We make small components for toy brands on our own production lines, with our own toolroom, and now want a complete product.
It is a mini foldable quadcopter drone with a camera, sold with its remote control to beginners who fly indoors.

1. Volume: 200,000 sets a year, each one craft and one remote. Motors, cells and electronic parts may be stock types.
2. In flight, with whatever protects the rotors: within 155 × 155 mm and 40 mm high.
3. Folded: within 60 × 80 mm in plan. Rotors and their protection may be taken off first.
4. It folds and opens by hand, and stays open at full thrust.
5. Take-off mass: under 50 g.
6. Flight time: 6 minutes on a charge with the camera on. It must still climb at the end of the charge.
7. It holds its height by itself and sends a live forward view to a phone.
8. Hitting a flat wall at 1 m/s must not stop a rotor.
9. The battery is changed without tools and cannot go in the wrong way up. It charges outside the craft on our 3.7 V USB lead, which ends in a keyed header with two 1.0 mm pins at 2.0 mm pitch.
10. Our service bench must be able to change one worn motor with a small screwdriver and no soldering.
11. Remote: within 120 × 55 × 30 mm, on two AAA cells (IEC LR03). The cells are reached only with a tool, and opening their door must leave no small loose part.
12. Radio reach: 25 m indoors. One key on the remote stops all rotors.

---

**What the mass and the six minutes ask of the rotors**

Pieces, leads and chips add up to an estimated 47 g at take-off, or 11.8 gf per rotor. I check the drive at 48 g as well, because moulded walls tend to come out heavy.

Each rotor is a 44 mm propeller pressed straight onto a 7 × 16 mm brushed coreless motor. I estimate 0.65 A per motor when hovering at 45 g: 4 × 0.65 × 3.7 = 9.6 W. At 47 g that rises to about 10.3 W. Video module, chips and lights add (0.25 + 0.04 + 0.01) × 3.7 = 1.1 W, so the craft draws 11.4 W. A 0.33 Ah cell holds 1.22 Wh, or 6.4 minutes at 11.4 W before the pack's own loss. A 0.28 Ah cell would save 1.5 g, but would be empty after 5.7 minutes.

Hovering takes an estimated 0.46 N mm per motor, and 0.49 at the heavier tail, against 0.5 that the winding bears for a whole flight. That 2% is too thin for an estimate: winding heat must be measured, and weight moved forward if it is too high. Full throttle takes 0.8 against a peak of 0.9. Estimated thrust at a cell voltage of 3.5 V, where the controller lands the craft, is 66 gf. That is 1.4 times 47 g and still 1.3 times the 50 g limit.

Brushless motors would wear less. They need three leads and a six-transistor bridge each: 12 leads through the hinges instead of 8, and 24 power switches instead of 4. Brushed motors win.

**Getting four motors inside 60 × 80 mm**

With fixed arms the pods alone would span 75.7 + 10.2 = 86 mm, so the arms must fold. Each turns 118° about a vertical hinge and ends alongside the body's waist.

The hinges stand 42 mm apart across the body and 50 mm along it. An arm's tip reaches 24.75 mm from its hinge, so the two folded tips on one side clear each other by 0.5 mm. Longer arms would need the pods to pass side by side, making the craft 52.2 + 2 × 10.2 = 72.6 mm wide, which is too much.

A hinge-to-rotor length of 19.1 mm also sets the propeller. Its disc covers part of the hinge lug but passes 0.6 mm outside the nearest corner of the body's walls in plan. A 50 mm propeller would blow on the body as well.

**A hinge that also closes the body**

A 3.4 mm journal on the lower shell runs in a 3.5 mm bore and ends in a socket of the upper shell. One 1.4 × 7 mm screw goes down through each journal. The upper lug seats on the journal's end, so the screw closes the body but leaves the arm 0.1 mm of end play. Its tip passes 1.45 mm below the journal's root and stiffens it.

A leaf cut from the lower shell presses a round nose into one of two notches in the arm's root. Each notch lies 3° beyond its stop, so the nose holds the arm against the stop. I estimate 15 N mm to leave the notch. The motor's reaction at full throttle is 0.8 N mm.

**Arms that open for a new motor**

Each arm is two ABS halves parted at z 20.8. The can sits between four ribs on 6.95 mm, stands on a ledge and is kept down by the cap's rim. A loop on the lower half clips over a barb on the upper. Treated as a cantilever, it strains 1.5 × 0.32 × 1.1 / 3.8² = 3.7%. ABS yields at about 2.5%, so the loop must become longer or thinner, unless its foot is shown to take enough of the bending.

**Guards and blades**

A full ring round each rotor would add about 1.3 g over the four. I use a 112° bow on two struts instead. It is polypropylene, because the bow must bend and its collar must go oval over a small barb on the pod.

I estimate 2.3 mm of give per newton. The worst case is a corner-first hit, where one bow takes it all: a 47 g craft at 1 m/s then needs √(0.047/0.0023) = 4.5 N and 10.4 mm. There are only 6.5 to 7.5 mm between blade tip and bow.

The propellers are nylon PA6, with edges 0.25 mm thick.

**A pack that only goes in one way**

A bare pouch cell would save two walls, 2.1 mm of height, but beginners would pinch it and push its plug by hand. I close the cell in an ABS case with 0.75 mm of room to swell. It slides in at the tail between side walls and under a moulded roof, and its plug meets a header under the flight board. Bevels along the trough refuse the pack upside down.

The latch is part of the case's lid. Its barb must drop 0.6 mm; a plain cantilever would strain 2.6% at the root. The tapered tongue and the post under it share the bending, but ABS yields near that strain: their share must be worked out before repeated use is tested.

**Leads, boards and air pressure**

Two 0.5 mm leads per motor rise in a rib on the pod, run between the arm's halves and pass round a sleeve that keeps them off the journal. A slack loop takes up the folding. They end in keyed plugs rated 2 A, against 1.15 A at full throttle and a 1.5 A limit in the controller.

The flight board carries motion sensor, barometer, radio and motor switches. Open-cell foam covers the barometer against propeller wash. The aerial is about 30 mm of wire, a quarter wave at 2.4 GHz. The video module lies under the board's front end on foam tape, over vents in the belly.

**The remote**

Two bought 13 × 13 mm self-centring sticks, a slide switch and the cell contacts are soldered to one board. All ten keys are one moulding on springy rings and arms. The cell door's screw is waisted to 1.5 mm, and a nylon washer with a 1.6 mm bore keeps it in the door.

**What 200,000 a year asks of the shapes**

Every plastic piece is injection moulded in steel tools, with walls mostly 0.9 to 1.5 mm and drafted sides. The arms come in two hands, each serving one diagonal, so each arm mould makes 400,000 a year. Foam pads are die cut and the boards are etched.

**Assembly and service**

- Into the lower shell go the camera in its housing, video module, lights, bay roof and flight board with four screws.
- The finished arms drop onto their journals, and the plugs go in from above.
- The upper shell follows with four pivot screws, then trim, canopy, propellers, guards and pack.

To change a motor, take out the pack, pull off the propeller, turn the other three clear of the hinges, remove the four pivot screws and lift the upper shell with its canopy. Then unplug the motor, lift the arm and unclip it.

**Check against the brief**

1. Volume: met by moulded pieces and stock bought parts.
2. Flight size: met, 139 × 128 mm and 33.9 mm high.
3. Folded size: met, 52 × 72 mm with guards and propellers off. Having to remove them is the price of the short body.
4. Stays open: met on the estimate of 15 against 0.8 N mm; detent force to be tested.
5. Mass: not shown yet. An estimated 47 g, or 48 g, is too near 50 g to count as met; a complete craft must be weighed.
6. Six minutes: missed on the estimate. At 47 g it uses about 93% of the charge, and the pack's 0.11 ohm loses another (11.4/3.7)² × 0.11 = 1.0 W: 1.22/12.4 h is 5.9 minutes. It needs a larger cell or rotors that draw less. I hold the craft to 48 g with its new guards, arm lock and any larger cell: there it draws 11.7 W, or 12.8 W with that loss, and empties the present cell in 5.7 minutes, and the rear motors reach the 0.5 N mm that they bear. Guards, lock and cell may thus add 1 g together; whatever they need beyond that must come out of the walls. The first mouldings are to be weighed against this limit. The controller lands it a little sooner, at 3.5 V, so the flight must be timed to that landing. Climb at the end is met on estimated thrust.
7. Height hold and live view: provided, to be tested.
8. Wall at 1 m/s: missed. In a corner-first hit the blades touch the bow above about 0.6 m/s; the controller then cuts the stalled motor. Narrow objects can also reach the blades through the 43 mm gaps between bows at the sides and the 79 mm gaps at front and rear. So can fingers. Bow and struts must give at most 0.7 mm per newton, which at 48 g means √(0.048 × 0.0007) = 0.0058 m. The bows must also run on round the rotors as far as the body's sides, to keep fingers out, for up to 1.3 g more; left open there, they still pull off downward. Nose first, each front bow then takes √(0.048/(2 × 0.0007)) = 5.9 N about 20 mm outboard of its hinge. That is some 120 N mm against the detent's 15 and folds the front arms toward the rear rotors, so a lock must hold the arms open until a hand frees it.
9. Battery: changed without tools; latch life to be tested. Upside down it is refused: the pack would have to rise 0.8 mm over the bevels and has 0.25 mm. The plug's 1.0 mm sockets at 2.0 mm pitch suit your USB lead; its key and polarity are still to be matched.
10. Motor change: four screws and no soldering, but open until the arm's loop is put right.
11. Remote: met, 105 × 48 × 26.8 mm over the slide switch and thumb pads, and 29.1 mm high with a stick fully tilted. The door screw is captive.
12. Reach: to be tested. The stop key works through firmware, with no separate safety circuit. If the program hangs, the controller's watchdog, which has its own clock, resets it within 0.1 s. A pull-down resistor at each motor switch then keeps the motors off until they are started again from the remote.

The centre of mass lies an estimated 2.4 mm aft, so the rear rotors carry about 53.5% of the weight.

**Open points**

The model that follows doesn't have these yet:

- new guards: hold up its release
- arm lock: holds up its release
- larger cell or thriftier rotors, and a sound arm loop: hold up its release
- lighter walls, as far as guards, lock and cell together add more than 1 g

design.py (build123d, millimetres) builds the pieces and their assembly, and ends with product, the parts list, where each made piece names the folder of its shop programs. Part 1 of 3:

FILE: design.py
"""Palm-sized folding camera quadcopter. The nose points to -y, +x is the craft's left, the feet stand on z = 0.

Shells, arms and guards keep the craft's heights in their own coordinates; an arm's origin is under its hinge.
"""
from functools import cache
from math import cos, radians, sin, sqrt, tan

from build123d import *


# ---- Skeleton
HINGE_X, HINGE_Y = 21, 25
ARM_L, ARM_ANGLE = 19.1, 28                    # hinge to rotor; open, from the cross axis
FOLD = 90 + ARM_ANGLE                          # folded, the arms lie along the body
CORNERS = {"front left": (1, -1), "front right": (-1, -1), "rear left": (1, 1), "rear right": (-1, 1)}
BLADE_ANGLES = {"front left": 85, "front right": 123, "rear left": 125, "rear right": 64}

# ---- Walls, screws
WALL, LEDGE = 1.1, 0.9
SCREW_D, SCREW_L, SCREW_HEAD, SCREW_HEAD_H = 1.4, 7, 2.7, 1.15
PILOT, SCREW_CLEAR, BOARD_CLEAR = 1.1, 1.8, 1.7
PEG, PEG_HOLE, PEG_CLEAR = 1.6, 1.56, 1.85     # pegs with their tight and their loose hole

# ---- Body: the left half of each outline, from nose to tail
BODY = [(11, -35.5), (15.7, -29.5), (16.2, -8.5), (14, -2.5), (14, 4), (16.6, 13), (15.3, 30.7), (12.3, 32.9)]
TAIL = BODY[-1][1]
BELLY, SEAM = 11, 20.8
FLOOR = BELLY + WALL
CHIN, BROW = -31.8, 19.3                       # the chin stands back under the brow
CHIN_LOW, RAMP_Y = 12.6, -24.5                 # the belly rises to the chin
DECK_TOP, DECK_R, CROWN_Y = 27.2, 320, 3       # the deck is arched from nose to tail
DECK_WINDOW = [(8.5, -22), (8.5, -6), (6.5, 2), (6.5, 18.5)]    # under the canopy
SHOULDER = 24.6                                # top of the lugs, seat of the trim
WAIST_BEVEL = [(14.8, -6), (12.4, -2.9), (11.1, 9)]
GILL = [(15.4, -6), (13.5, -2.3), (13.5, 4.3), (15.6, 10)]
GILL_Z = 23.2
LATCH_BAY_W, LATCH_BAY_Y = 10, 31.5
TAB_AT = (14.8, -17)                           # a tab on each side keeps the shells' walls in line
VENTS, VENT_W, VENT_L, VENT_PITCH = 4, 1.4, 9, 3.2     # in the belly under the video module
GRILLE_X, GRILLE_PITCH, GRILLE_SLOTS, GRILLE_SLOT = 7.2, 2.1, 3, 1.0   # slots of 1 mm
GRILLE_Z = (14.2, 18)

# ---- Canopy and trim
CANOPY = [(10.9, -35.4), (15.5, -29.4), (16.2, -8), (12.3, -3), (9, 25), (6, 27.7)]
CANOPY_RIM = [(10.1, -33.7), (14.4, -28.9), (16.6, -8), (12.8, -2.7), (8.9, 24.9), (5.9, 27.4)]   # the 45 degree bevel, at RIM_Z
RIM_Z = 27
NOSE_FACET_W, NOSE_FACET_Z, NOSE_FACET_SLOPE = 18.6, 25.35, 40     # the middle of the front bevel lies flatter, between two small steps
CROWN_TOP, CROWN_R, CROWN_CROSS_R = 30.3, 235, 85
CANOPY_PEGS = [(11, -24), (5.5, 21)]           # they locate it
HOOKS, HOOK_W, HOOK_BARB = [(DECK_WINDOW[0][0], -14), (DECK_WINDOW[-1][0], 10.5)], 3, 0.5   # they catch under the deck
CATCH_L = 16                                   # the springy bar of the deck that each hook pushes aside
KEY_Y, KEY_R, KEY_NECK, KEY_ROOT, KEY_SLOT = 8, 3.9, 4.2, 14.3, 0.6
PLUNGER_Y, PLUNGER_D, KEY_GAP, KEY_T = 6.2, 1.8, 0.15, 1
TRIM = [(13.3, 2), *BODY[-3:], (LATCH_BAY_W / 2, TAIL), (LATCH_BAY_W / 2, LATCH_BAY_Y)]
TRIM_INSIDE = [(10.4, 29.6), (12.6, 18), (10.7, 14.5)]
TRIM_EDGE, TRIM_SLOPE = 25.3, 0.36
TRIM_PEGS = [(14.1, 17.5), (12.7, 28.7)]

# ---- Hinges
ARM_LOW, ARM_HIGH, ARM_W, ROOT_R = 18.8, 22.8, 4.7, 3.9
END_PLAY = 0.05
LUG_R, LUG_LOW = 4.2, 17.3
LUG_FLOOR, LUG_ROOF = ARM_LOW - END_PLAY, ARM_HIGH + END_PLAY
LUG_REACH = {-1: 7.5, 1: 9.3}                  # along the wall toward the waist: front, rear
POCKET_END = {-1: -5.1, 1: -6.6}               # the wall that closes a lug's pocket, and stops the folded arm
GUSSETS, GUSSET_LOW = ((2.5, -0.6), (-6.2, -2.3)), 14          # under a lower lug, beside the leaf: place along the body and reach
JOURNAL, ROOT_BORE, SLEEVE = 3.4, 3.5, 5.4     # the arm's sleeve keeps the leads off the journal
JOURNAL_TOP = LUG_ROOF + 0.55                  # it ends in a socket of the upper lug
SCREW_SEAT, SCREW_WELL = JOURNAL_TOP + LEDGE, 3.8
LEAF, LEAF_SLOT, LEAF_TOP = (-3.9, 1.3), 1, 20.2               # detent leaf, cut from side wall and floor: from and to along the body
LEAF_FOOT, LEAF_X, LEAF_T = 12.8, 15.8, 1.2    # its root in the floor, its outer face, and its thickness at the knee
DETENT_R, DETENT_AT, DETENT_PRESS = 0.55, 3.95, 0.3            # its nose, how far from the hinge, how far a notch bends it back
DETENT_TOP, DETENT_RAMP = 20.5, (0.4, 0.8)     # the nose's top, and its lead-in for the arm: how far back and how high
NOTCH_HALF, NOTCH_LEAD = 60, 3                 # half the vee's angle; a notch lies so far beyond its stop, so that the nose keeps the arm on it
OPEN_STOP = (-3.3, 2.9, 4.3)                   # face, and from and to along the body
WIRE_GATE = (140, 360)                         # the leads' groove round the sleeve is open between these angles

# ---- Pods and motors
MOTOR_D, MOTOR_L, MOTOR_TOP, SHAFT_D, SHAFT_OUT = 7, 16, 27.3, 0.8, 5      # coreless motor 716
MOTOR_END = MOTOR_TOP - MOTOR_L
CAN_BORE, MOTOR_PLAY = MOTOR_D + 0.1, 0.15     # the can stands on a ledge in the cup, under the cap's rim
MOTOR_SEAT, SEAT_L, SEAT_RIBS = MOTOR_D - 0.05, 7, (55, -55, 155, -155)    # ribs without draft grip it dry
POD_D, POD_TOP, POD_MOUTH = 9.1, MOTOR_TOP + MOTOR_PLAY + LEDGE, 5.8
BAND_D, BAND_LOW, BAND_HIGH = 10.2, 18.3, 21.9
CUP_END, CUP_END_D, STEP_D, STEP_Z, FOOT_D = 7.5, 8.8, 5.4, 4.8, 2.3
CUP_TURN = 3                                   # cup and guard are turned outward on the arm
RIB_W, RIB_OUT, LEAD_WAY = 3.8, 5.5, 1.8       # the leads rise in a rib on the inner side
WINDOWS, WINDOW_W, WINDOW_TOP = (0, 110, -110), 1.9, 12.6
CLIP_W, CLIP_EYE, CLIP_T, CLIP_IN = 4, 1.6, 1.1, POD_D / 2     # a loop on the cup clips over a barb on the cap's flat
CLIP_ROOT, CLIP_CATCH, CLIP_BARB = 19.4, 23.2, 0.32
CLIP_ROOM = 0.15                               # between the barb and the top of the loop's eye, so that any two halves latch
GUARD_BARB, BARB_RAMP = 0.3, 30                # under the guard's collar, and the slope that the collar comes off over

# ---- Guards
GUARD_R, GUARD_Z, GUARD_HALF, GUARD_T = 30.8, 31, 56, 1.3
GUARD_END_R, GUARD_MID_W, GUARD_END_W = 29.3, 2.6, 1.6
GUARD_OFF = 33                                 # pulled down so far, it is clear of the foot
STRUT_ANGLE, STRUT_W, STRUT_T = 39, 2, (1.7, 1.55, 1.2)        # thickness at root, knee and top
COLLAR_LOW, COLLAR_WALL, KNUCKLE_LOW, KNUCKLE_R = 16.8, 1.1, 15.6, 6.8
COLLAR_EASE, EASED = 0.2, (55, 150)            # between these angles the collar stands off the cup, so it goes oval over the barb
STRUT = [(5.2, 17.3), (22.4, 19.8), (29.1, GUARD_Z)]           # radius and height of root, knee and top

# ---- Propellers: z = 0 is the motor's face
PROP_R, BLADE_Z, HUB_D, HUB_LOW, HUB_TOP = 22, 4.7, 3.3, 0.8, 6.6
SHAFT_SEAT = SHAFT_D - 0.05
BLADE_ROOT, ROOT_SLOPE, TIP_SLOPE = 1, 0.55, 0.18
BLADE = [(1, 2.3, 0.95), (3, 3.7, 0.9), (6, 5.3, 0.8), (9, 6.3, 0.75), (12.5, 6.7, 0.75), (16, 6.2, 0.7), (18.5, 5.2, 0.7),
         (20.3, 3.9, 0.6), (21.4, 2.5, 0.45), (PROP_R, 0.9, 0.3)]       # radius, width, thickness; as thin as nylon fills
BLADE_EDGE, BLADE_HOLLOW = 0.25, 0.07           # thickness of both edges, and the hollow of the underside

# ---- Camera, lights, video module
LENS_Z, HOUSING_D, HOUSING_OUT = 14.1, 10.2, 1.4
SPIGOT_D, SPIGOT_L, CHIN_L = 8.3, 2.6, 6.5
CAMERA_D, CAMERA_L, LENS_D = 6.4, 4, 5
CAMERA_FLATS = 5.2                             # on three sides of its holder, so that it goes in upright only
LED_X, LED_Y, LED_Z, CRADLE_Y = GRILLE_X + GRILLE_PITCH, -25.3, 16.2, -27.6
VIDEO, VIDEO_Y, TAPE, TAPE_X = (21, 14, 0.8), -17.2, (5, 11, 1), 7.5

# ---- Flight board
BOARD_Z, BOARD_T, BOARD_W, BOARD_Y = 21.6, 0.8, 24.6, (-22.6, 21.6)
BOARD_TOP = BOARD_Z + BOARD_T
POSTS, POST_D, EAR_R = [(13.1, -12), (13.3, 13)], 3, 1.65
POST_TIES = (15.3, 15.8)                       # each post's rib ends inside the side wall: front, rear
SWITCH, SWITCH_H, SWITCH_TRAVEL = (4.2, 3.2, 1.8), 2.5, 0.25
BARO_AT, BARO_PAD = (-5.5, 6), (5, 5, 3)
HEADER_Y, PIN_PITCH, PIN_D, PIN_HOLE = -14.6, 2, 1, 1.3        # two-pin 2.0 mm battery plug, BT2.0 pattern
SOCKET_PITCH, SOCKET_RIM, SOCKET_Y, SOCKET_H = 1.2, 1.5, (-2, 2.3), 1.4    # flat wire-to-board sockets, JST ACH pattern; the plugs go in from above
PLUG_TIGHT = 0.02                              # on each side
MOTOR_SOCKETS = {-1: (9.7, -19.6), 1: (8.6, 18.6)}             # front, rear
VIDEO_SOCKET, LIGHT_SOCKET = (3.85, -19.6), (-3.25, -19.6)
AERIAL_PAD = (3.6, 16.6)
LEG_HOLE, LEAD_HOLE, MOTOR_LEAD = 0.9, 0.7, 0.5

# ---- Battery and its bay
CELL, CELL_Y = (20, 36.5, 7.5), 13.1           # pouch cell 752035; the case's rear wall is its end stop
PACK_WALL, SWELL = 1.05, 0.75
KEEL, BAY_FLOOR, KEEL_BEVEL = 8.8, 9.9, 1.2    # the bay is a trough in the belly; its bevels refuse a pack that is upside down
CASE_W, CASE_FRONT, CASE_LOW, CASE_NOSE = 22.9, -8.6, BAY_FLOOR + 0.05, 0.8
CASE_TOP = CASE_LOW + PACK_WALL + CELL[2] + SWELL
LID_TOP = CASE_TOP + PACK_WALL
RAIL_X, ROOF_LOW = CASE_W / 2 + 0.15, LID_TOP + 0.2            # the bay's sides and roof guide the pack all the way in
ROOF_RAIL, ROOF_BAR, FENCE_TOP = 3, (-8, -5), 23.6
THUMB_NOTCH, BAY_VENT_L, BAY_VENT_Y = 12, 24, 9
PLUG, PLUG_KEY, PLUG_Y = (4.8, 7, 2.8), 0.9, -9.2              # its two lower edges are cut off as a key
PLUG_Z = CASE_TOP - PLUG[2] / 2
LATCH_W, LATCH_TOP = 8.6, 26.2
LATCH_POST, LATCH_ROOT, LATCH_END = 21.9, 23.3, TAIL + 3.2     # the tongue stands over the closed lid, and ends in a ledge for the finger
LATCH_GAP, LATCH_T, LATCH_TURN = (1, 1.4), 1.35, 7.5           # the gap under it at root and tail, its thickness at the root, its stroke
TONGUE_TOP = LID_TOP + LATCH_GAP[0] + LATCH_T
LINTEL, BARB = TONGUE_TOP + 0.1, 0.6
LATCH_FACE = LATCH_BAY_Y - WALL - 0.2

# ---- Remote: it lies beside the craft on its back; x runs to its right, y away from the user
REMOTE_AT, REMOTE_TURN = (106, -68), 41
REMOTE_FAR = [(24, 24.3), (30, 22), (48, 17.5)]                 # right half of the far edge
REMOTE_END, REMOTE_NEAR, REMOTE_CORNER = (52.5, -2), (48.5, -22.5), 5
REMOTE_H, REMOTE_SEAM, REMOTE_BEVEL = 22, 12.6, 2.2
FACET_LOW, FACET_LEAN = 17, 30                 # the top's near edge is one long facet
REMOTE_WALL, REMOTE_ROOF = 1.5, 20
PANEL = [(17.2, -26), (17.2, -8.8), (12, -2.5), (12, 12.6), (17.6, 16), (17.6, 28)]
PANEL_TOP, PANEL_SEAT, PANEL_BEVEL = 22.5, 21.2, 1.3
PANEL_CORNERS, PANEL_NOTCH = (1.5, 3.5), (7, 21.9, 20.9)        # radii at shoulders and waist; width, inner end and floor of the notch in its far edge
PANEL_PEGS = [(8, -14), (8, 16)]
STICK_X, STICK_WELL_R, STICK_TILT = 33, 9.2, 25
DIAL_R, DIAL_TOP = 15.8, 22.6
PAD_R, PAD_LOW, PAD_TOP = 7.5, 24.9, 26.8
STICK, STICK_PIVOT, GIMBAL_R = (13, 13, 6.2), 20.5, 1.4
LEVER_D, LEVER_FLATS, LEVER_TOP, SOCKET_L = 2.4, 1.8, 25.3, 2.1
CRUSH_R, CRUSH = 0.3, 0.1                      # ribs in a thumb pad's socket, and how far the lever crushes them
KEYS_R, KEY_HALF, KEYS_TOP, KEY_PLAY = (10.5, 14.3), 26, 23.2, 0.15
SMALL_KEY, SMALL_KEY_AT, LAMP_AT = (3, 5), (16, 8.3), (14.3, 1.8)
WEB_LOW, WEB_TOP, WEB_W, WEB_R = 18.4, 19.5, 1.2, 15.9           # the keys hang on springy rings
REMOTE_SCREWS = [(43.3, -16), (21, 17.5)]
REMOTE_SCREW_D, REMOTE_SCREW_L, REMOTE_HEAD, REMOTE_HEAD_H = 2.2, 8, 4.2, 1.83
REMOTE_PILOT, REMOTE_CLEAR, WELL_SEAT = 1.7, 2.6, 12.1
REMOTE_BOARD_Z, REMOTE_BOARD_T = 13.6, 1.2
REMOTE_BOARD_TOP = REMOTE_BOARD_Z + REMOTE_BOARD_T
REMOTE_AERIAL, BUZZER_AT = (-8, 19), (-37, 7)
SLIDER_AT, SLIDER, SLIDER_TRAVEL = (34, -17.3), (8.6, 4.5, 4.4), 2
AAA_D, AAA_L, AAA_Y, AAA_Z = 10.3, 44.3, 5.5, 6.85               # two cells, IEC LR03
BAY_X, BAY_Y, BAY_ROOF, BAY_WALL = 25, 11.1, 12.2, 1.2
DOOR_T, DOOR_TONGUE, DOOR_SCREW_Y, DOOR_SEAT = 1.4, 10, -16.1, 2.1
DOOR_STEP = REMOTE_WALL + 0.15                 # the tongue's underside
WAIST_D, WAIST_L, RETAINER = 1.5, 2.4, (1.6, 4, 0.3)           # the door's screw is waisted, and a washer that turns freely there keeps it in the door
DOOR_WEB, DOOR_BOSS = DOOR_SEAT + 1.2, DOOR_SEAT + 2.4         # the washer lies between these heights
CONTACT_W, CONTACT_T, CONTACT_LEGS, CONTACT_PRESS = 6, 0.2, 4, 0.7
CONTACT_X = BAY_X - 0.2

UP = (Align.CENTER, Align.CENTER, Align.MIN)
DOWN = (Align.CENTER, Align.CENTER, Align.MAX)


# ---------------------------------------------------------------- helpers
def lean(height, degrees):
    return height * tan(radians(degrees))


def polar(r, degrees):
    return r * cos(radians(degrees)), r * sin(radians(degrees))


def both_sides(half):
    """The whole outline, anticlockwise, from its left half."""
    return [*half, *[(-x, y) for x, y in reversed(half)]]


def pairs(points):
    return [(side * x, y) for x, y in points for side in (1, -1)]


def rectangle(x0, x1, y0, y1):
    return [(x0, y0), (x1, y0), (x1, y1), (x0, y1)]


def set_in(points, by):
    """An anticlockwise polygon with every side moved inward."""
    corners = [Vector(*p) for p in points]
    normals = [Vector(0, 0, 1).cross((b - a).normalized()) for a, b in zip(corners, corners[1:] + corners[:1])]
    return [p + (m + n) * (by / (1 + m.dot(n))) for p, m, n in zip(corners, normals[-1:] + normals[:-1], normals)]


def prism(points, *levels):
    """A drafted prism on a polygon. Each level is a height, and how far the sides stand in there."""
    with BuildPart() as body:
        for z, by in levels:
            with BuildSketch(Plane.XY.offset(z)):
                Polygon(*set_in(points, by), align=None)
        loft(ruled=True)
    return body.part


def turned(*profile):
    """A solid of revolution about z, through (radius, height) points."""
    with BuildPart() as body:
        with BuildSketch(Plane.XZ):
            Polygon(*profile, align=None)
        revolve(axis=Axis.Z)
    return body.part


def cone(z0, d0, z1, d1):
    return turned((0, z0), (d0 / 2, z0), (d1 / 2, z1), (0, z1))


def both_hands(shape):
    return [shape, shape.mirror(Plane.YZ)]


def at_hinges(build):
    """Four copies of build(end), which is drawn round a rear left hinge at the origin; end is -1 in front and 1 behind."""
    rear, front = (build(end).moved(Pos(HINGE_X, HINGE_Y)) for end in (1, -1))
    return both_hands(rear) + both_hands(front.mirror(Plane.XZ))


# ---------------------------------------------------------------- the skin
@cache
def under_deck(lift=0.0):
    """All that lies under the arched deck."""
    with BuildPart() as arch:
        with BuildSketch(Plane.YZ):
            with Locations((CROWN_Y, DECK_TOP - DECK_R)):
                Circle(DECK_R + lift)
            Rectangle(130, 80, mode=Mode.INTERSECT)
        extrude(amount=45, both=True)
    return arch.part


@cache
def under_crown(lift=0.0):
    """All that lies under the canopy's crown, which is curved both ways."""
    axis, half, sweep = Axis((0, CROWN_Y, CROWN_TOP - CROWN_R), (1, 0, 0)), 22, 24
    top, fall = CROWN_TOP + lift, half ** 2 / (2 * CROWN_CROSS_R)
    with BuildPart() as crown:
        with BuildSketch(Plane.XZ.offset(-CROWN_Y)):
            with BuildLine():
                arch = Bezier((half, top - fall), (0, top + fall), (-half, top - fall))
                Polyline(arch @ 1, (-half, 15), (half, 15), arch @ 0)
            make_face()
        revolve(axis=axis, revolution_arc=sweep)
    return crown.part.rotate(axis, -sweep / 2)


@cache
def canopy_skin(wall=0.0):
    with BuildPart() as skin:
        add(prism(both_sides(CANOPY_RIM), (24, 24 - RIM_Z + 1.6 * wall), (30.5 - 1.1 * wall, 30.5 - RIM_Z + 0.5 * wall)))
        add(under_crown(-wall), mode=Mode.INTERSECT)
        if not wall:
            add(prism(both_sides(CANOPY), (23, -0.1), (31, 0.15)), mode=Mode.INTERSECT)
    return skin.part


@cache
def trim_seat(wall=0.0):
    """The rebate that the trim lies in."""
    horn = [*TRIM_INSIDE, TRIM[0], (22, TRIM[0][1]), (22, 40)]
    return prism(both_sides(horn), (SHOULDER - wall, -0.1 - wall), (29, -0.25 - wall))


@cache
def upper_skin(wall=0.0):
    """The upper shell's outside; with a wall, the room in it."""
    side = lambda z: wall + lean(z - LUG_ROOF, 2.5)
    rim = [(SEAM - 1, side(SEAM - 1))] if wall else [(SEAM, 0.04), (LUG_ROOF, 0)]
    bevel = [(22, WAIST_BEVEL[0][1]), (22, WAIST_BEVEL[-1][1]), *WAIST_BEVEL[::-1]]
    bay = rectangle(-LATCH_BAY_W / 2, LATCH_BAY_W / 2, LATCH_BAY_Y, 40)
    with BuildPart() as skin:
        add(prism(both_sides(BODY), *rim, (28, side(28))))
        add(under_deck(-wall), mode=Mode.INTERSECT)
        add(trim_seat(LEDGE if wall else 0), mode=Mode.SUBTRACT)
        add(both_hands(prism(bevel, (SHOULDER + 0.2 - wall, 1.5 - wall), (28, -0.6 - wall))), mode=Mode.SUBTRACT)
        add(prism(bay, (SEAM - 2, 0.04 - wall), (29, -0.14 - wall)), mode=Mode.SUBTRACT)
    return skin.part


def chin_barrel(d, length):
    """A barrel round the camera's axis, from the chin backward."""
    with BuildPart() as barrel:
        with BuildSketch(Plane.XZ.offset(-CHIN)):
            with Locations((0, LENS_Z)):
                Circle(d / 2)
        extrude(amount=-length)
    return barrel.part


def keel():
    """The outside of the battery's trough."""
    half, front, rise = RAIL_X + WALL + 0.25, CASE_FRONT - 1.3, BELLY - KEEL
    with BuildPart() as trough:
        with BuildSketch(Plane.XZ.offset(-front)):
            Polygon(*both_sides([(half - rise, KEEL), (half, BELLY), (half, FLOOR)]), align=None)
        extrude(amount=front - TAIL)
        add(prism(both_sides([(BODY[-2][0], front - 0.5), *BODY[-2:]]), (KEEL - 1, lean(LUG_FLOOR - KEEL + 1, 3)), (LUG_FLOOR, 0)), mode=Mode.INTERSECT)
    return trough.part


@cache
def lower_skin(wall=0.0):
    side = lambda z: lean(LUG_FLOOR - z, 3)
    top = [(SEAM + 1, wall - lean(SEAM + 1 - LUG_FLOOR, 3))] if wall else [(LUG_FLOOR, 0), (SEAM, 0.04)]
    with BuildPart() as skin:
        add(prism(both_sides(BODY), (BELLY + wall, wall + side(BELLY) + 0.7 - 0.45 * wall), (BELLY + 0.7 + 0.6 * wall, wall + side(BELLY + 0.7 + 0.6 * wall)), *top))
        with BuildSketch(Plane.YZ):
            Polygon((-40, 5), (RAMP_Y, 5), (RAMP_Y, BELLY + wall), (CHIN + wall * 1.1, CHIN_LOW + wall), (CHIN + wall * 0.95, BROW - 0.1 + wall),
                    (-40, BROW + 0.15 + wall * 0.7), align=None)
        extrude(amount=25, both=True, mode=Mode.SUBTRACT)
        add(chin_barrel(HOUSING_D - 2 * wall, CHIN_L - wall))
        if not wall:
            add(keel())
    return skin.part


def lug(end, *levels):
    """A hinge lug round the origin, running back into the body's wall. Each level is a height and how far its edge stands in."""
    root = LEAF_X - HINGE_X - 0.6
    with BuildPart() as body:
        for z, by in levels:
            r, reach = LUG_R - by, LUG_REACH[end]
            touch = {-1: -65, 1: -53}[end]
            with BuildSketch(Plane.XY.offset(z)):
                with BuildLine():
                    edge = CenterArc((0, 0), r, touch, 88 - touch)
                    Polyline(edge @ 1, (root, r + 0.2), (root, -reach - 0.3 + by * 1.2), edge @ 0)
                make_face()
        loft(ruled=True)
    return body.part


def pocket_wall(end, face, *levels):
    """The wall that closes a lug's pocket toward the waist; face is its side toward the folded arm."""
    return lug(end, *levels) & prism(rectangle(-8, face, -12, POCKET_END[end]), *levels)


# ---------------------------------------------------------------- body
def key_slot():
    """The slot that frees the power key's tongue."""
    with BuildPart() as slot:
        with BuildSketch(Plane.XY.offset(27.5)):
            for grow, mode in ((KEY_SLOT, Mode.ADD), (0, Mode.SUBTRACT)):
                with Locations((0, KEY_Y)):
                    Circle(KEY_R + grow, mode=mode)
                    Rectangle(KEY_NECK + 2 * grow, KEY_ROOT - KEY_Y + KEY_SLOT - grow, align=(Align.CENTER, Align.MIN), mode=mode)
        extrude(amount=4)
    return slot.part


def key_relief():
    """The tongue is thinner than the canopy, so that it bends easily."""
    reach = KEY_R + KEY_SLOT + 0.3
    return prism(rectangle(-reach, reach, KEY_Y - reach, KEY_ROOT + 1), (DECK_TOP, 0), (CROWN_TOP, 0.1)) & under_crown(-KEY_T)


def deck_height(y):
    return DECK_TOP - DECK_R + sqrt(DECK_R ** 2 - (y - CROWN_Y) ** 2)


def peg(tip, root):
    """A peg with a lead-in, hanging from root down to tip."""
    return turned((0, tip), (PEG / 2 - 0.25, tip), (PEG / 2, tip + 0.3), (PEG / 2, root), (0, root))


def hook_catch(y):
    return deck_height(y) - WALL - 0.15


def canopy_hook(x, y):
    """A stem in the deck's window, with a barb under the deck and a shoulder over it."""
    catch, back, tip = hook_catch(y), x - 0.05 - WALL, x + HOOK_BARB
    with BuildPart() as hook:
        add(prism(rectangle(back, tip, y - HOOK_W / 2, y + HOOK_W / 2), (catch - 1.4, 0.02), (CROWN_TOP, -0.04)))
        add(under_crown(-WALL / 2), mode=Mode.INTERSECT)
        add(hook_throat(x, y), mode=Mode.SUBTRACT)
        with BuildSketch(Plane.XZ.offset(-y)):                                       # lead-in
            Polygon((x - 0.25, catch - 1.5), (tip + 1, catch - 1.5), (tip + 1, catch - 0.3), (tip, catch - 0.3), align=None)
        extrude(amount=HOOK_W, both=True, mode=Mode.SUBTRACT)
    return hook.part


def hook_throat(x, y, length=2):
    """The room between a hook's barb and its shoulder."""
    return prism(rectangle(x - 0.05, x + length, y - HOOK_W, y + HOOK_W), (hook_catch(y), 0), (CROWN_TOP, 0)) & under_deck()


@cache
def make_canopy():
    with BuildPart() as canopy:
        add(canopy_skin())
        add(under_deck(), mode=Mode.SUBTRACT)
        add(canopy_skin(WALL), mode=Mode.SUBTRACT)
        add(key_relief(), mode=Mode.SUBTRACT)
        with Locations(Location((0, CANOPY[0][1], NOSE_FACET_Z), (NOSE_FACET_SLOPE, 0, 0))):
            Box(NOSE_FACET_W, 14, 2, align=UP, mode=Mode.SUBTRACT)
        for x, y in pairs(CANOPY_PEGS):
            add(peg(deck_height(y) - 1.5, 31).moved(Pos(x, y)) & under_crown(-WALL / 2))
        for x, y in HOOKS:
            add(both_hands(canopy_hook(x, y)))
        with Locations((0, PLUNGER_Y)):
            add(cone(BOARD_TOP + SWITCH_H + KEY_GAP, PLUNGER_D - 0.2, CROWN_TOP - WALL / 2, PLUNGER_D))
        add(key_slot(), mode=Mode.SUBTRACT)
    return canopy.part


@cache
def make_trim():
    with BuildPart() as trim:
        add(prism(both_sides(TRIM_INSIDE + TRIM), (SHOULDER, 0), (28, 0.1)))
        add(prism(both_sides([(11.6, -4), *TRIM[1:4]]), (SHOULDER - 0.2, (SHOULDER - 0.2 - TRIM_EDGE) / TRIM_SLOPE), (27.4, 2 / TRIM_SLOPE - 1)), mode=Mode.INTERSECT)
        add(under_deck(0.25), mode=Mode.INTERSECT)
        with Locations(*pairs(TRIM_PEGS)):
            add(peg(SHOULDER - 1.3, SHOULDER + 0.3))
    return trim.part


def screw_well():
    """The counterbore in an upper lug."""
    return turned((0, SCREW_SEAT), (SCREW_WELL / 2 - 0.15, SCREW_SEAT), (SCREW_WELL / 2 + 0.15, SHOULDER + 0.1), (0, SHOULDER + 0.1))


def journal_sockets():
    r = JOURNAL / 2
    return at_hinges(lambda end: turned((0, LUG_ROOF), (r + 0.2, LUG_ROOF), (r, LUG_ROOF + 0.2), (r, JOURNAL_TOP), (0, JOURNAL_TOP)))


@cache
def make_upper_shell():
    with BuildPart() as shell:
        add(upper_skin())
        add(at_hinges(lambda end: lug(end, (LUG_ROOF, 0), (SHOULDER - 0.7, 0.03), (SHOULDER, 0.7))))
        add(at_hinges(lambda end: pocket_wall(end, -ARM_W / 2 - 0.1, (SEAM, 0.04), (LUG_ROOF, 0))))
        add(upper_skin(WALL), mode=Mode.SUBTRACT)
        add(both_hands(prism([(20, -6), (20, 10), *GILL[::-1]], (GILL_Z, 0.3), (26, 0))), mode=Mode.SUBTRACT)
        add(prism(both_sides(DECK_WINDOW), (24.8, 0), (28, 0)), mode=Mode.SUBTRACT)
        with BuildSketch(Plane.XY.offset(24.8)):
            with Locations(*pairs([(x + WALL + 0.5, y) for x, y in HOOKS])):
                SlotOverall(CATCH_L, 1, rotation=90)
        extrude(amount=3, mode=Mode.SUBTRACT)
        # a window for the motor leads under each lug
        add(at_hinges(lambda end: prism(rectangle(-7.5, -4, -2.7, 2.7), (SEAM - 1, -0.1), (LUG_ROOF, 0))), mode=Mode.SUBTRACT)
        add(at_hinges(lambda end: screw_well()) + journal_sockets(), mode=Mode.SUBTRACT)
        with Locations(*pairs([(HINGE_X, HINGE_Y), (HINGE_X, -HINGE_Y)])):
            Hole(SCREW_CLEAR / 2, 60)
        with Locations(*pairs(CANOPY_PEGS + TRIM_PEGS)):
            Hole(PEG_CLEAR / 2, 60)
        # the battery's latch catches behind the wall over this notch
        add(prism(rectangle(-LATCH_W / 2 - 0.4, LATCH_W / 2 + 0.4, TAIL - 4, TAIL + 1), (SEAM - 1, -0.1), (LINTEL, 0)), mode=Mode.SUBTRACT)
    return shell.part


def gusset(y, reach):
    wall = LEAF_X - HINGE_X - 0.6
    with BuildPart() as rib:
        for z, out, by in ((GUSSET_LOW, wall - 0.1, 0.05), (LUG_LOW + 0.1, reach, 0)):
            with BuildSketch(Plane.XY.offset(z)):
                Polygon(*rectangle(wall - 0.2, out, y + by, y + WALL - by), align=None)
        loft(ruled=True)
    return rib.part


def hinge_fittings(end):
    """A lower lug with its gussets, its journal, the boss that takes the screw's tip, and the two stops."""
    wall, face, low, high = LEAF_X - HINGE_X - 0.6, *OPEN_STOP
    r = JOURNAL / 2
    with BuildPart() as fittings:
        add(lug(end, (LUG_LOW, 0.4), (LUG_LOW + 0.4, 0.03), (LUG_FLOOR, 0)))
        add([gusset(*rib) for rib in GUSSETS])
        add(cone(SCREW_SEAT - SCREW_L - 1.45, JOURNAL - 0.8, LUG_LOW + 0.1, JOURNAL))
        add(turned((0, LUG_FLOOR), (r + 0.3, LUG_FLOOR), (r, LUG_FLOOR + 0.3), (r - 0.04, JOURNAL_TOP - 0.15), (r - 0.19, JOURNAL_TOP), (0, JOURNAL_TOP)))
        add(prism(rectangle(wall, face, low, high), (LUG_FLOOR, 0), (SEAM - 0.2, 0)))
        add(pocket_wall(end, -ARM_W / 2, (LUG_FLOOR, 0), (SEAM, 0.02)))
        # the lug is open round the detent leaf and its nose
        add(prism(rectangle(wall - 1, DETENT_R + 0.15 - DETENT_AT, LEAF[0] - LEAF_SLOT - 0.1, LEAF[1] + LEAF_SLOT + 0.1), (LUG_LOW - 1, -0.05), (LUG_FLOOR, 0)), mode=Mode.SUBTRACT)
    return fittings.part


def leaf_back(end):
    """A detent leaf is thickest at its knee, where it bends most."""
    knee, floor = LEAF_X - lean(LUG_FLOOR - FLOOR, 3) - LEAF_T, BELLY + LEAF_T
    profile = [(LEAF_FOOT - 0.3, FLOOR - 0.3), (knee + 0.8, FLOOR - 0.3), (LEAF_X - 0.6, LEAF_TOP), (LEAF_X - WALL - 0.1, LEAF_TOP), (knee, floor + 0.3), (knee - 0.3, floor), (LEAF_FOOT - 0.3, floor)]
    with BuildPart() as back:
        with BuildSketch(Plane.XZ.offset(-sum(LEAF) / 2)), Locations((-HINGE_X, 0)):
            Polygon(*profile, align=None)
        extrude(amount=(LEAF[1] - LEAF[0] + LEAF_SLOT) / 2, both=True)
    return back.part


def detent_nose(end):
    """A wedge with a round tip on the leaf's top. The arm comes down over its ramp and bends the leaf back."""
    (x, y), back = polar(DETENT_R, 72), LEAF_X - HINGE_X - 0.5
    with BuildPart() as nose:
        for z, at in ((LUG_FLOOR, DETENT_AT), (DETENT_TOP - DETENT_RAMP[1], DETENT_AT), (DETENT_TOP, DETENT_AT + DETENT_RAMP[0])):
            base = y + lean(x - at - back, 18)
            with BuildSketch(Plane.XY.offset(z)):
                with BuildLine():
                    tip = CenterArc((-at, 0), DETENT_R, -72, 144)
                    Polyline(tip @ 1, (back, base), (back, -base), tip @ 0)
                make_face()
        loft(ruled=True)
    return nose.part


def leaf_relief(end):
    """The slots beside a detent leaf, and a gap over it."""
    inner = (LEAF[1] - LEAF[0]) / 2
    half = [(inner, LEAF_TOP), (inner + 0.07, BELLY - 0.1), (inner + LEAF_SLOT - 0.07, BELLY - 0.1), (inner + LEAF_SLOT + 0.03, SEAM + 1)]
    with BuildPart() as relief:
        with BuildSketch(Plane.YZ.offset(LEAF_FOOT - HINGE_X)), Locations((sum(LEAF) / 2, 0)):
            Polygon(*both_sides(half), align=None)
        extrude(amount=LEAF_X + 1.2 - LEAF_FOOT)
    return relief.part


def grille_slots():
    with BuildPart() as slots:
        with BuildSketch(Plane.XZ.offset(-CHIN - 1.5)):
            with Locations(*pairs([(GRILLE_X + k * GRILLE_PITCH, sum(GRILLE_Z) / 2) for k in range(GRILLE_SLOTS)])):
                Rectangle(GRILLE_SLOT, GRILLE_Z[1] - GRILLE_Z[0])
        extrude(amount=3)
    return slots.part


def camera_bore():
    """The seat of the camera housing's spigot; its flat on top clocks the housing, whose pocket clocks the camera."""
    with BuildPart() as bore:
        add(chin_barrel(SPIGOT_D + 0.12, SPIGOT_L + 0.4))
        with Locations((0, CHIN, LENS_Z + SPIGOT_D / 2 - 0.18)):
            Box(10, 20, 2, align=UP, mode=Mode.SUBTRACT)
    return bore.part


def post_hollows():
    return [cone(KEEL, 1.6, BOARD_TOP - SCREW_L - 1.5, 1.4).moved(Pos(x, y)) for x, y in pairs(POSTS)]


def screw_pilot(mouth, seat, clear):
    """For a screw whose head bears at the height seat; its first part, so deep, is clear of the thread."""
    floor = seat - SCREW_L - 0.55
    return turned((0, floor), (PILOT / 2 - 0.03, floor), (PILOT / 2 + 0.02, mouth - clear - 0.2), (SCREW_D / 2 + 0.03, mouth - clear), (SCREW_D / 2 + 0.05, mouth), (0, mouth))


def screw_pilots():
    return ([screw_pilot(ROOF_LOW, BOARD_TOP, 0.8).moved(Pos(x, y)) for x, y in pairs(POSTS)]
            + [screw_pilot(JOURNAL_TOP, SCREW_SEAT, 1.3).moved(Pos(sx * HINGE_X, sy * HINGE_Y)) for sx, sy in CORNERS.values()])


@cache
def battery_bay():
    """The room that the pack slides in, open at the tail, where its sides flare."""
    half = [(RAIL_X, CASE_FRONT - 0.15), (RAIL_X, TAIL - 1.1), (RAIL_X + 0.6, TAIL + 0.4), (RAIL_X + 0.6, TAIL + 4)]
    return prism(both_sides(half), (BAY_FLOOR, 0.1 + KEEL_BEVEL), (BAY_FLOOR + KEEL_BEVEL, 0.1), (SEAM + 1, -0.01))


@cache
def make_lower_shell():
    with BuildPart() as shell:
        add(lower_skin())
        add(at_hinges(hinge_fittings))
        add(lower_skin(WALL), mode=Mode.SUBTRACT)
        add(at_hinges(leaf_back))
        add(at_hinges(leaf_relief), mode=Mode.SUBTRACT)
        add(at_hinges(detent_nose))
        # nose: the camera's seat, the grille and a cradle behind it for each light
        add(chin_barrel(HOUSING_D, SPIGOT_L))
        add(camera_bore(), mode=Mode.SUBTRACT)
        with Locations(*pairs([(GRILLE_X + (k - 0.5) * GRILLE_PITCH, CHIN) for k in range(GRILLE_SLOTS + 1)])):
            half = (GRILLE_PITCH - GRILLE_SLOT) / 2
            add(prism(rectangle(-half, half, -0.8, 0.5), (CHIN_LOW + 0.1, 0.08), (BROW + 0.1, 0.01)))
        add(grille_slots(), mode=Mode.SUBTRACT)
        with Locations(*pairs([(LED_X, CRADLE_Y)])):
            add(prism(rectangle(-2.7, 2.7, -0.65, 0.65), (FLOOR + 0.3, 0), (LED_Z, 0.06)))
        with Locations(*[Location((x, CRADLE_Y, LED_Z), (90, 0, 0)) for x in (LED_X, -LED_X)]):
            Cylinder(1.52, 2, mode=Mode.SUBTRACT)
        # battery bay: side walls behind the waist, trough, thumb notch and end stops
        add(both_hands(prism(rectangle(RAIL_X - 0.3, LEAF_FOOT - 0.02, POSTS[1][1], TAIL - 0.85), (FLOOR - 0.1, 0), (ROOF_LOW, 0.08))))
        add([battery_bay(), cone(KEEL - 0.1, THUMB_NOTCH + 0.2, BAY_FLOOR + 0.1, THUMB_NOTCH).moved(Pos(0, TAIL))], mode=Mode.SUBTRACT)
        add(both_hands(prism(rectangle(7, 10, CASE_FRONT - 1.15, CASE_FRONT + 0.03), (BAY_FLOOR + 0.8, 0), (FLOOR + 2.4, 0.03))))
        # posts for the bay's roof and the flight board, tied to the walls and cored from below
        with Locations(*pairs(POSTS)):
            add(cone(FLOOR - 0.1, POST_D + 0.25, ROOF_LOW, POST_D))
        for (x, y), tie in zip(POSTS, POST_TIES):
            add(both_hands(prism(rectangle(x, tie, y - 1.1, y + 1.1), (FLOOR - 0.1, 0), (ROOF_LOW - 0.3, 0.1))))
        add(post_hollows(), mode=Mode.SUBTRACT)
        add(screw_pilots(), mode=Mode.SUBTRACT)
        x, y = TAB_AT
        add(both_hands(prism(rectangle(x - 1.25, x + 0.4, y - 0.65, y + 0.65), (FLOOR - 0.1, 0), (SEAM - 0.2, 0.08))))
        add(both_hands(prism(rectangle(x - 1.17, x, y - 0.57, y + 0.57), (SEAM - 0.2, 0), (SEAM + 0.6, 0.02), (SEAM + 0.9, 0.2))))
        # vents under the video module and under the pack
        with BuildSketch(Plane.XY.offset(FLOOR)):
            with Locations((0, VIDEO_Y)), GridLocations(0, VENT_PITCH, 1, VENTS):
                SlotOverall(VENT_L, VENT_W)
            with Locations((0, BAY_VENT_Y)), GridLocations(VENT_PITCH, 0, VENTS + 1, 1):
                SlotOverall(BAY_VENT_L, VENT_W, rotation=90)
        extrude(amount=KEEL - FLOOR, mode=Mode.SUBTRACT)
    return shell.part


@cache
def make_bay_roof():
    """It lies between the posts and the flight board. Two rails guide the pack's top, and behind the board it keeps the leads out of the bay."""
    side, fence, rear = RAIL_X + WALL, LATCH_W / 2 + 0.4, LATCH_BAY_Y - WALL - 0.2
    ear, post = BOARD_CLEAR / 2 + WALL + 0.1, POSTS[1][1]
    inner, front, slot, lug = side - ROOF_RAIL, POSTS[0][1] - ear, BOARD_Y[1] + 0.1, post + POST_D / 2 + 0.15
    half = [(inner, ROOF_BAR[0]), (inner, front), (side, front), (side, post), (side + 1.15, post), (side + 1.15, lug + 2.5), (side, lug + 3.5), (side, rear + 0.7), (side - 0.8, LATCH_BAY_Y),
            (fence + 1.7, LATCH_BAY_Y), (fence + 1.7, rear), (fence, rear), (fence, slot)]
    with BuildPart() as roof:
        with BuildSketch(Plane.XY.offset(ROOF_LOW)):
            Polygon(*both_sides(half), align=None)
            with Locations((0, ROOF_BAR[1])):
                RectangleRounded(2 * inner, AERIAL_PAD[1] + 2 - ROOF_BAR[1], 1.5, align=(Align.CENTER, Align.MIN), mode=Mode.SUBTRACT)
            for x, y in POSTS:                     # forked ears round the screws
                with Locations(*pairs([(x, y)])):
                    Rectangle(2 * WALL, 2 * ear)
                with Locations(*pairs([(x + 1, y)])):
                    SlotCenterToCenter(2, BOARD_CLEAR, mode=Mode.SUBTRACT)
        extrude(amount=BOARD_Z - ROOF_LOW)
        # fences beside the latch, skirts beside the pack, and lugs that locate it on the bay's walls
        add(both_hands(prism(rectangle(fence, fence + 1.1, slot + 0.1, rear), (BOARD_Z, 0), (FENCE_TOP, 0.04))))
        skirt = [(RAIL_X, CASE_FRONT), (side, CASE_FRONT), (side, post - POST_D / 2 - 0.15), (RAIL_X + 0.3, post - POST_D / 2 - 0.15), (RAIL_X, post - 3)]
        add(both_hands(prism(skirt, (ROOF_LOW - 1.6, 0.01), (ROOF_LOW, 0))))
        add(both_hands(prism(rectangle(side + 0.1, side + 1.15, lug, lug + 2.5), (ROOF_LOW - 1.2, 0.25), (ROOF_LOW - 0.9, 0.01), (ROOF_LOW, 0))))
        # ramps lead the pack's nose under the rear edge and under the cross bar
        for y, reach in ((LATCH_BAY_Y, side), (rear, fence + 1.7), (slot, fence), (ROOF_BAR[1], inner - 1.5)):
            with BuildSketch(Plane.YZ):
                Polygon((y - 1, ROOF_LOW), (y, ROOF_LOW), (y, ROOF_LOW + 0.35), align=None)
            extrude(amount=reach, both=True, mode=Mode.SUBTRACT)
    return roof.part


def camera_outline(by=0.0):
    """The camera's holder, seen along its axis."""
    with BuildSketch() as outline:
        Circle(CAMERA_D / 2 + by)
        with Locations((0, CAMERA_FLATS / 2 + by)):
            Rectangle(CAMERA_FLATS + 2 * by, 2 * CAMERA_D, align=(Align.CENTER, Align.MAX), mode=Mode.INTERSECT)
    return outline.sketch


@cache
def make_camera_housing():
    """Its axis is z, the lens looks up, and z = 0 lies on the chin."""
    with BuildPart() as housing:
        add(turned((LENS_D / 2 + 0.05, -SPIGOT_L), (SPIGOT_D / 2 - 0.2, -SPIGOT_L), (SPIGOT_D / 2, 0.4 - SPIGOT_L), (SPIGOT_D / 2, 0), (HOUSING_D / 2, 0),
                   (HOUSING_D / 2, HOUSING_OUT - 0.4), (HOUSING_D / 2 - 0.4, HOUSING_OUT), (3.9, HOUSING_OUT), (LENS_D / 2 + 0.05, HOUSING_OUT - 0.4)))
        for z, by in ((-SPIGOT_L, 0.3), (0.4 - SPIGOT_L, 0.05), (0, 0.03)):          # the camera's pocket, with its lead-in
            with BuildSketch(Plane.XY.offset(z)):
                add(camera_outline(by))
        loft(ruled=True, mode=Mode.SUBTRACT)
        with Locations((0, SPIGOT_D / 2 - 0.25, 0)):
            Box(8, 2, SPIGOT_L, align=(Align.CENTER, Align.MIN, Align.MAX), mode=Mode.SUBTRACT)
    return housing.part


# ---------------------------------------------------------------- arms
def arm_bar(z0, z1, edge):
    """Half an arm with its root: full size at z0, the seam, with a bevelled edge at z1."""
    way = 1 if z1 > z0 else -1
    with BuildPart() as bar:
        add(prism(rectangle(0, ARM_L, -ARM_W / 2, ARM_W / 2), (z0, 0), (z1 - way * edge, 0.03), (z1, edge + 0.03)))
        add(turned((0, z0), (ROOT_R, z0), (ROOT_R - 0.02, z1 - way * 0.2), (ROOT_R - 0.2, z1), (0, z1)))
    return bar.part


def lead_channel(z0, z1):
    return prism(rectangle(ROOT_R + 0.9 if z1 < z0 else 0, ARM_L - 2, WALL - ARM_W / 2, ARM_W / 2 - WALL), (z0, 0), (z1, 0.05))


def root_bore():
    """It tapers as the journal does."""
    r = ROOT_BORE / 2
    return turned((0, ARM_LOW), (r + 0.35, ARM_LOW), (r, ARM_LOW + 0.35), (r - 0.035, ARM_HIGH), (0, ARM_HIGH))


def cup_outline(by=0.0):
    """The cup with its rib, where the guard's collar sits."""
    with BuildSketch() as outline:
        Circle(POD_D / 2 - by)
        Polygon(*set_in(rib_outline(), by), align=None)
    return outline.sketch


def rib_outline():
    return [(-RIB_OUT, RIB_W / 2), (-RIB_OUT, -RIB_W / 2), (-2, -RIB_W / 2 - 1.2), (-2, RIB_W / 2 + 1.2)]


def cup_windows():
    """Three windows that run out through the cup's end."""
    with BuildPart() as windows:
        for angle in WINDOWS:
            with BuildSketch(Plane.YZ.offset(STEP_D / 2)):
                Polygon(*both_sides([(WINDOW_W / 2 + 0.1, STEP_Z), (WINDOW_W / 2, WINDOW_TOP - 0.4), (WINDOW_W / 2 - 0.4, WINDOW_TOP)]), align=None)
            add(extrude(amount=3, mode=Mode.PRIVATE).rotate(Axis.Z, angle))
    return windows.part


def cup_room():
    """The motor's seat with its ledge and ribs, the room under it and the way up for its leads."""
    r = CAN_BORE / 2
    rib = turned((0, MOTOR_END), (0.4, MOTOR_END), (0.4, MOTOR_END + SEAT_L), (0.15, MOTOR_END + SEAT_L + 0.9), (0, MOTOR_END + SEAT_L + 0.9))
    with BuildPart() as room:
        add(turned((0, STEP_Z + WALL), (STEP_D / 2 - WALL - 0.15, STEP_Z + WALL), (STEP_D / 2 - WALL, CUP_END + WALL), (r - 0.65, CUP_END + WALL), (r - 0.55, MOTOR_END),
                   (r, MOTOR_END), (r + 0.085, SEAM - 0.3), (r + 0.35, SEAM), (0, SEAM)))
        with Locations(*[polar(MOTOR_SEAT / 2 + 0.4, angle) for angle in SEAT_RIBS]):
            add(rib, mode=Mode.SUBTRACT)
        add(prism(rectangle(WALL - RIB_OUT, -2, -LEAD_WAY / 2, LEAD_WAY / 2), (CUP_END + WALL, 0.25), (SEAM, 0)))
    return room.part


def clip_relief():
    """The cup's wall is cut away behind and beside its clip, which can then bend."""
    return prism([(0, 0), polar(10, -36), polar(10, 36)], (CLIP_ROOT, 0), (SEAM, -0.03)).moved(Pos(ARM_L, 0))


def clip_eye():
    """The eye of the clip. It runs on down through the clip's foot to the guard's barb."""
    return prism(rectangle(ARM_L + CLIP_IN, ARM_L + 20, -CLIP_EYE / 2, CLIP_EYE / 2), (BAND_LOW, 0), (CLIP_CATCH, 0))


def clip_loop():
    """It stands on a foot on the cup's wall."""
    inner, outer, top, half = ARM_L + CLIP_IN, ARM_L + CLIP_IN + CLIP_T, CLIP_CATCH + CLIP_T + 0.1, CLIP_W / 2
    foot = prism(rectangle(inner - 0.7, outer, -half, half), (BAND_LOW, 0), (CLIP_ROOT, 0))
    return foot + prism(rectangle(inner, outer, -half, half), (CLIP_ROOT, 0), (CLIP_CATCH, 0), (top - 0.2, 0.01), (top, 0.2))


def clip_barb():
    """On the cap's flat. The loop rides up its ramp, and a fingernail lifts it off again."""
    flat, catch = ARM_L + CLIP_IN, CLIP_CATCH - CLIP_ROOM
    with BuildPart() as barb:
        with BuildSketch(Plane.XZ):
            Polygon((flat - 0.2, SEAM), (flat - 0.02, SEAM), (flat + CLIP_BARB, catch - 0.6), (flat + CLIP_BARB, catch), (flat - 0.2, catch), align=None)
        extrude(amount=CLIP_EYE / 2 - 0.1, both=True)
    return barb.part


def guard_barb():
    """The collar rides up its long ramp, and comes off again over the short one."""
    r, ramp = ARM_L + POD_D / 2, GUARD_BARB / tan(radians(BARB_RAMP))
    with BuildPart() as barb:
        with BuildSketch(Plane.XZ):
            Polygon((r - GUARD_BARB, COLLAR_LOW + ramp), (r + GUARD_BARB, COLLAR_LOW - ramp), (r - GUARD_BARB, COLLAR_LOW - 2.8), align=None)
        extrude(amount=CLIP_EYE / 2 - 0.1, both=True)
    return barb.part

def detent_notch():
    """A vee. With the arm on its stop, the nose stands on one flank, bent back by DETENT_PRESS."""
    (x, y), (along, across) = polar(DETENT_AT + DETENT_PRESS, NOTCH_LEAD), polar(1, NOTCH_HALF)
    apex = x - (DETENT_R + y * along) / across
    flank = [(apex + s * along, s * across) for s in (1.6, 0.15)]
    return prism([*flank, *[(u, -v) for u, v in flank[::-1]]], (ARM_LOW - 0.1, 0), (SEAM, 0))


@cache
def make_arm_bottom_a():
    """For the rear left and the front right."""
    pod = Location((ARM_L, 0), (0, 0, CUP_TURN))
    face, _, high = OPEN_STOP
    with BuildPart() as arm:
        add(arm_bar(SEAM, ARM_LOW, 0.5))
        with Locations(Rot(0, 0, -ARM_ANGLE)):
            add(prism([(face, 1), (0, 1), (0, ROOT_R - 0.3), (-2.2, high - 0.1), (face, high - 0.1)], (ARM_LOW, 0), (SEAM, 0)))      # meets the open stop
        with Locations(pod):
            add(turned((0, 0), (FOOT_D / 2 - 0.5, 0), (FOOT_D / 2 - 0.1, 0.4), (FOOT_D / 2 + 0.05, STEP_Z), (STEP_D / 2 - 0.7, STEP_Z), (STEP_D / 2 - 0.15, STEP_Z + 0.6),
                       (STEP_D / 2, CUP_END), (CUP_END_D / 2 - 0.4, CUP_END), (CUP_END_D / 2, CUP_END + 0.4), (POD_D / 2, COLLAR_LOW), (POD_D / 2, BAND_LOW),
                       (BAND_D / 2 - 0.05, BAND_LOW), (BAND_D / 2, SEAM), (0, SEAM)))
            add(prism(rib_outline(), (CUP_END, 0.65), (CUP_END + 0.4, 0.3), (COLLAR_LOW, 0), (BAND_LOW, 0), (ARM_LOW + 0.6, -0.04)))
            add([cup_room(), cup_windows()], mode=Mode.SUBTRACT)
        add(lead_channel(SEAM, ARM_LOW + WALL), mode=Mode.SUBTRACT)
        add(clip_relief(), mode=Mode.SUBTRACT)
        add([clip_loop(), guard_barb()])
        add(turned((0, SEAM), (SLEEVE / 2, SEAM), (SLEEVE / 2 - 0.02, ARM_HIGH - 0.2), (SLEEVE / 2 - 0.2, ARM_HIGH), (0, ARM_HIGH)))
        add([clip_eye(), root_bore()], mode=Mode.SUBTRACT)
        with Locations(*[Rot(0, 0, 180 - ARM_ANGLE + turn) for turn in (-NOTCH_LEAD, FOLD + NOTCH_LEAD)]):       # open, folded
            add(detent_notch(), mode=Mode.SUBTRACT)
    return arm.part


def cap_room():
    """The inside of an arm top: the motor's room, the lead channel, the eye for the sleeve."""
    r, eye, (first, last) = CAN_BORE / 2, SLEEVE / 2 + 0.04, WIRE_GATE
    with BuildPart() as room:
        with Locations((ARM_L, 0)):
            add(turned((0, SEAM), (r + 0.2, SEAM), (r + 0.04, SEAM + 0.3), (r - 0.02, MOTOR_TOP + MOTOR_PLAY), (0, MOTOR_TOP + MOTOR_PLAY)))
        add(lead_channel(SEAM, ARM_HIGH - WALL))
        add(turned((0, SEAM), (eye + 0.2, SEAM), (eye + 0.01, SEAM + 0.3), (eye, ARM_HIGH), (0, ARM_HIGH)))
        add(prism([(0, 0), *[polar(ROOT_R + 0.3, first + (last - first) * k / 8) for k in range(9)]], (SEAM, 0), (ARM_HIGH - WALL, 0)))
    return room.part


@cache
def make_arm_top_a():
    with BuildPart() as arm:
        add(arm_bar(SEAM, ARM_HIGH, 0.5))
        with Locations((ARM_L, 0)):
            add(turned((0, SEAM), (BAND_D / 2, SEAM), (BAND_D / 2 - 0.03, BAND_HIGH - 0.3), (POD_D / 2, BAND_HIGH + 0.2), (POD_D / 2 - 0.08, POD_TOP - 0.3),
                       (POD_D / 2 - 0.4, POD_TOP), (0, POD_TOP)))
            add(prism(rectangle(-RIB_OUT + 0.1, -2, -2, 2), (ARM_HIGH - 0.5, 0), (POD_TOP - 0.4, 0.12), (POD_TOP - 0.1, 0.4)))
            add(prism(rectangle(2, CLIP_IN + 0.2, -CLIP_W / 2, CLIP_W / 2), (SEAM, 0), (POD_TOP - 0.4, 0.1), (POD_TOP - 0.1, 0.4)))
            add(cone(MOTOR_TOP - 0.1, POD_MOUTH, POD_TOP + 0.1, POD_MOUTH + 0.2), mode=Mode.SUBTRACT)
        add(cap_room(), mode=Mode.SUBTRACT)
        add(prism(rectangle(ARM_L + CLIP_IN - 0.02, ARM_L + 8, -CLIP_W / 2 - 0.1, CLIP_W / 2 + 0.1), (SEAM, 0), (POD_TOP, -0.07)), mode=Mode.SUBTRACT)       # the flat for the clip
        add(clip_barb())
    return arm.part


def make_arm_bottom_b():
    """For the front left and the rear right."""
    with BuildPart() as arm:
        add(make_arm_bottom_a())
        mirror(about=Plane.XZ, mode=Mode.REPLACE)
    return arm.part


def make_arm_top_b():
    with BuildPart() as arm:
        add(make_arm_top_a())
        mirror(about=Plane.XZ, mode=Mode.REPLACE)
    return arm.part


def strut_line(side=0):
    """A guard's strut in its upright plane: its middle line, or its upper (side = 1) or lower (-1) edge."""
    root, knee, top = (Vector(*p) for p in STRUT)
    first, second = (Vector(0, 0, 1).cross((b - a).normalized()) for a, b in ((root, knee), (knee, top)))
    ways = (first, (first + second) / (1 + first.dot(second)), second)
    with BuildLine() as line:
        FilletPolyline(*[p + way * (side * t / 2) for p, way, t in zip((root, knee, top), ways, STRUT_T)], radius=4 - side * STRUT_T[1] / 2)
    return line.wire()


def collar_bore():
    """It bears on the cup between the struts and on the cup's rib, and stands off at both sides."""
    with BuildSketch() as bore:
        for side in (1, -1):
            Polygon((0, 0), *[polar(12, side * angle) for angle in (EASED[0], sum(EASED) / 2, EASED[1])][::side], align=None)
        add(cup_outline(-COLLAR_EASE), mode=Mode.INTERSECT)
        add(cup_outline(0.02))
    return bore.sketch


@cache
def make_guard():
    with BuildPart() as strut:
        with BuildSketch(Plane.XZ):
            with BuildLine():
                upper, lower = strut_line(1), strut_line(-1)
                add([upper, lower])
                for at in (0, 1):
                    Line(upper @ at, lower @ at)
            make_face()
        extrude(amount=STRUT_W / 2, both=True)
    with BuildPart() as guard:
        with BuildSketch(Plane.XY.offset(GUARD_Z - GUARD_T / 2)) as bow:
            with BuildLine():
                outer, inner = (ThreePointArc(polar(GUARD_END_R + s * GUARD_END_W / 2, -GUARD_HALF), (GUARD_R + s * GUARD_MID_W / 2, 0),
                                              polar(GUARD_END_R + s * GUARD_END_W / 2, GUARD_HALF)) for s in (1, -1))
                for at in (0, 1):
                    Line(outer @ at, inner @ at)
            make_face()
            fillet(bow.vertices(), 0.6)
        extrude(amount=GUARD_T)
        fillet(guard.edges().filter_by(Plane.XY), 0.45)
        with BuildSketch(Plane.XY.offset(COLLAR_LOW)):
            add(cup_outline(-COLLAR_WALL))
        extrude(amount=BAND_LOW - COLLAR_LOW)
        with Locations(Rot(0, 0, STRUT_ANGLE), Rot(0, 0, -STRUT_ANGLE)):
            add(strut.part)
            add(prism([(STRUT[2][0] - 0.5, STRUT_W / 2 - 0.1), (STRUT[2][0] - 0.5, 0.1 - STRUT_W / 2), (STRUT[2][0] + 1, -2.4), (STRUT[2][0] + 1, 2.4)],
                      (GUARD_Z - 0.45, 0), (GUARD_Z + 0.5, 0)))
            add(prism(rectangle(4, KNUCKLE_R, -1.4, 1.4), (KNUCKLE_LOW, 0.15), (BAND_LOW, 0.1)))       # the fingers pull it off by these
        with BuildSketch(Plane.XY.offset(KNUCKLE_LOW - 1)):
            add(collar_bore())
        extrude(amount=5, mode=Mode.SUBTRACT)
    return guard.part


# ---------------------------------------------------------------- propellers
def blade_slope(r):
    """How much the chord rises toward the leading edge."""
    return ROOT_SLOPE + (TIP_SLOPE - ROOT_SLOPE) * (r - BLADE_ROOT) / (PROP_R - BLADE_ROOT)


@cache
def make_propeller_ccw():
    """Lifts when it turns anticlockwise, seen from above; 29 mm of pitch."""
    with BuildPart() as blade:
        for r, width, thick in BLADE:
            rise, half, land = blade_slope(r) * width / 2, width / 2, BLADE_EDGE / 2
            with BuildSketch(Plane(origin=(r, 0, BLADE_Z), x_dir=(0, 1, 0), z_dir=(1, 0, 0))):
                with BuildLine():
                    back, face = (ThreePointArc((half, rise + edge), (0, BLADE_HOLLOW - land + over), (-half, edge - rise)) for edge, over in ((land, thick), (-land, 0)))
                    for at in (0, 1):
                        Line(back @ at, face @ at)
                make_face()
        loft()
    with BuildPart() as propeller:
        add(turned((0, HUB_LOW), (1.2, HUB_LOW), (1.35, BLADE_Z - 1.7), (HUB_D / 2, BLADE_Z - 1.1), (HUB_D / 2, BLADE_Z + 1.3), (HUB_D / 2 - 0.5, HUB_TOP - 0.1), (0, HUB_TOP)))
        with PolarLocations(0, 2):
            add(blade.part)
        add(turned((0, HUB_LOW), (SHAFT_SEAT / 2 + 0.25, HUB_LOW), (SHAFT_SEAT / 2, HUB_LOW + 0.3), (SHAFT_SEAT / 2, SHAFT_OUT), (0, SHAFT_OUT)), mode=Mode.SUBTRACT)
    return propeller.part


def make_propeller_cw():
    with BuildPart() as propeller:
        add(make_propeller_ccw())
        mirror(about=Plane.XZ, mode=Mode.REPLACE)
    return propeller.part


# ---------------------------------------------------------------- battery
def case_outline():
    return both_sides([(CASE_W / 2 - CASE_NOSE, CASE_FRONT), (CASE_W / 2, CASE_FRONT + 2 * CASE_NOSE), (CASE_W / 2, TAIL)])


@cache
def case_skin(wall=0.0):
    """The case's outside, bevelled round its floor; with a wall, the room in it."""
    bevel = KEEL_BEVEL - 0.6 * wall
    with BuildPart() as skin:
        add(prism(case_outline(), (CASE_LOW + wall, wall + 0.1), (CASE_TOP, wall)))
        add(prism(rectangle(-CASE_W / 2, CASE_W / 2, CASE_FRONT, TAIL + 3), (CASE_LOW + wall, wall + 0.1 + bevel), (CASE_LOW + wall + bevel + 1, wall - 0.9), (CASE_TOP, wall - 1)), mode=Mode.INTERSECT)
    return skin.part
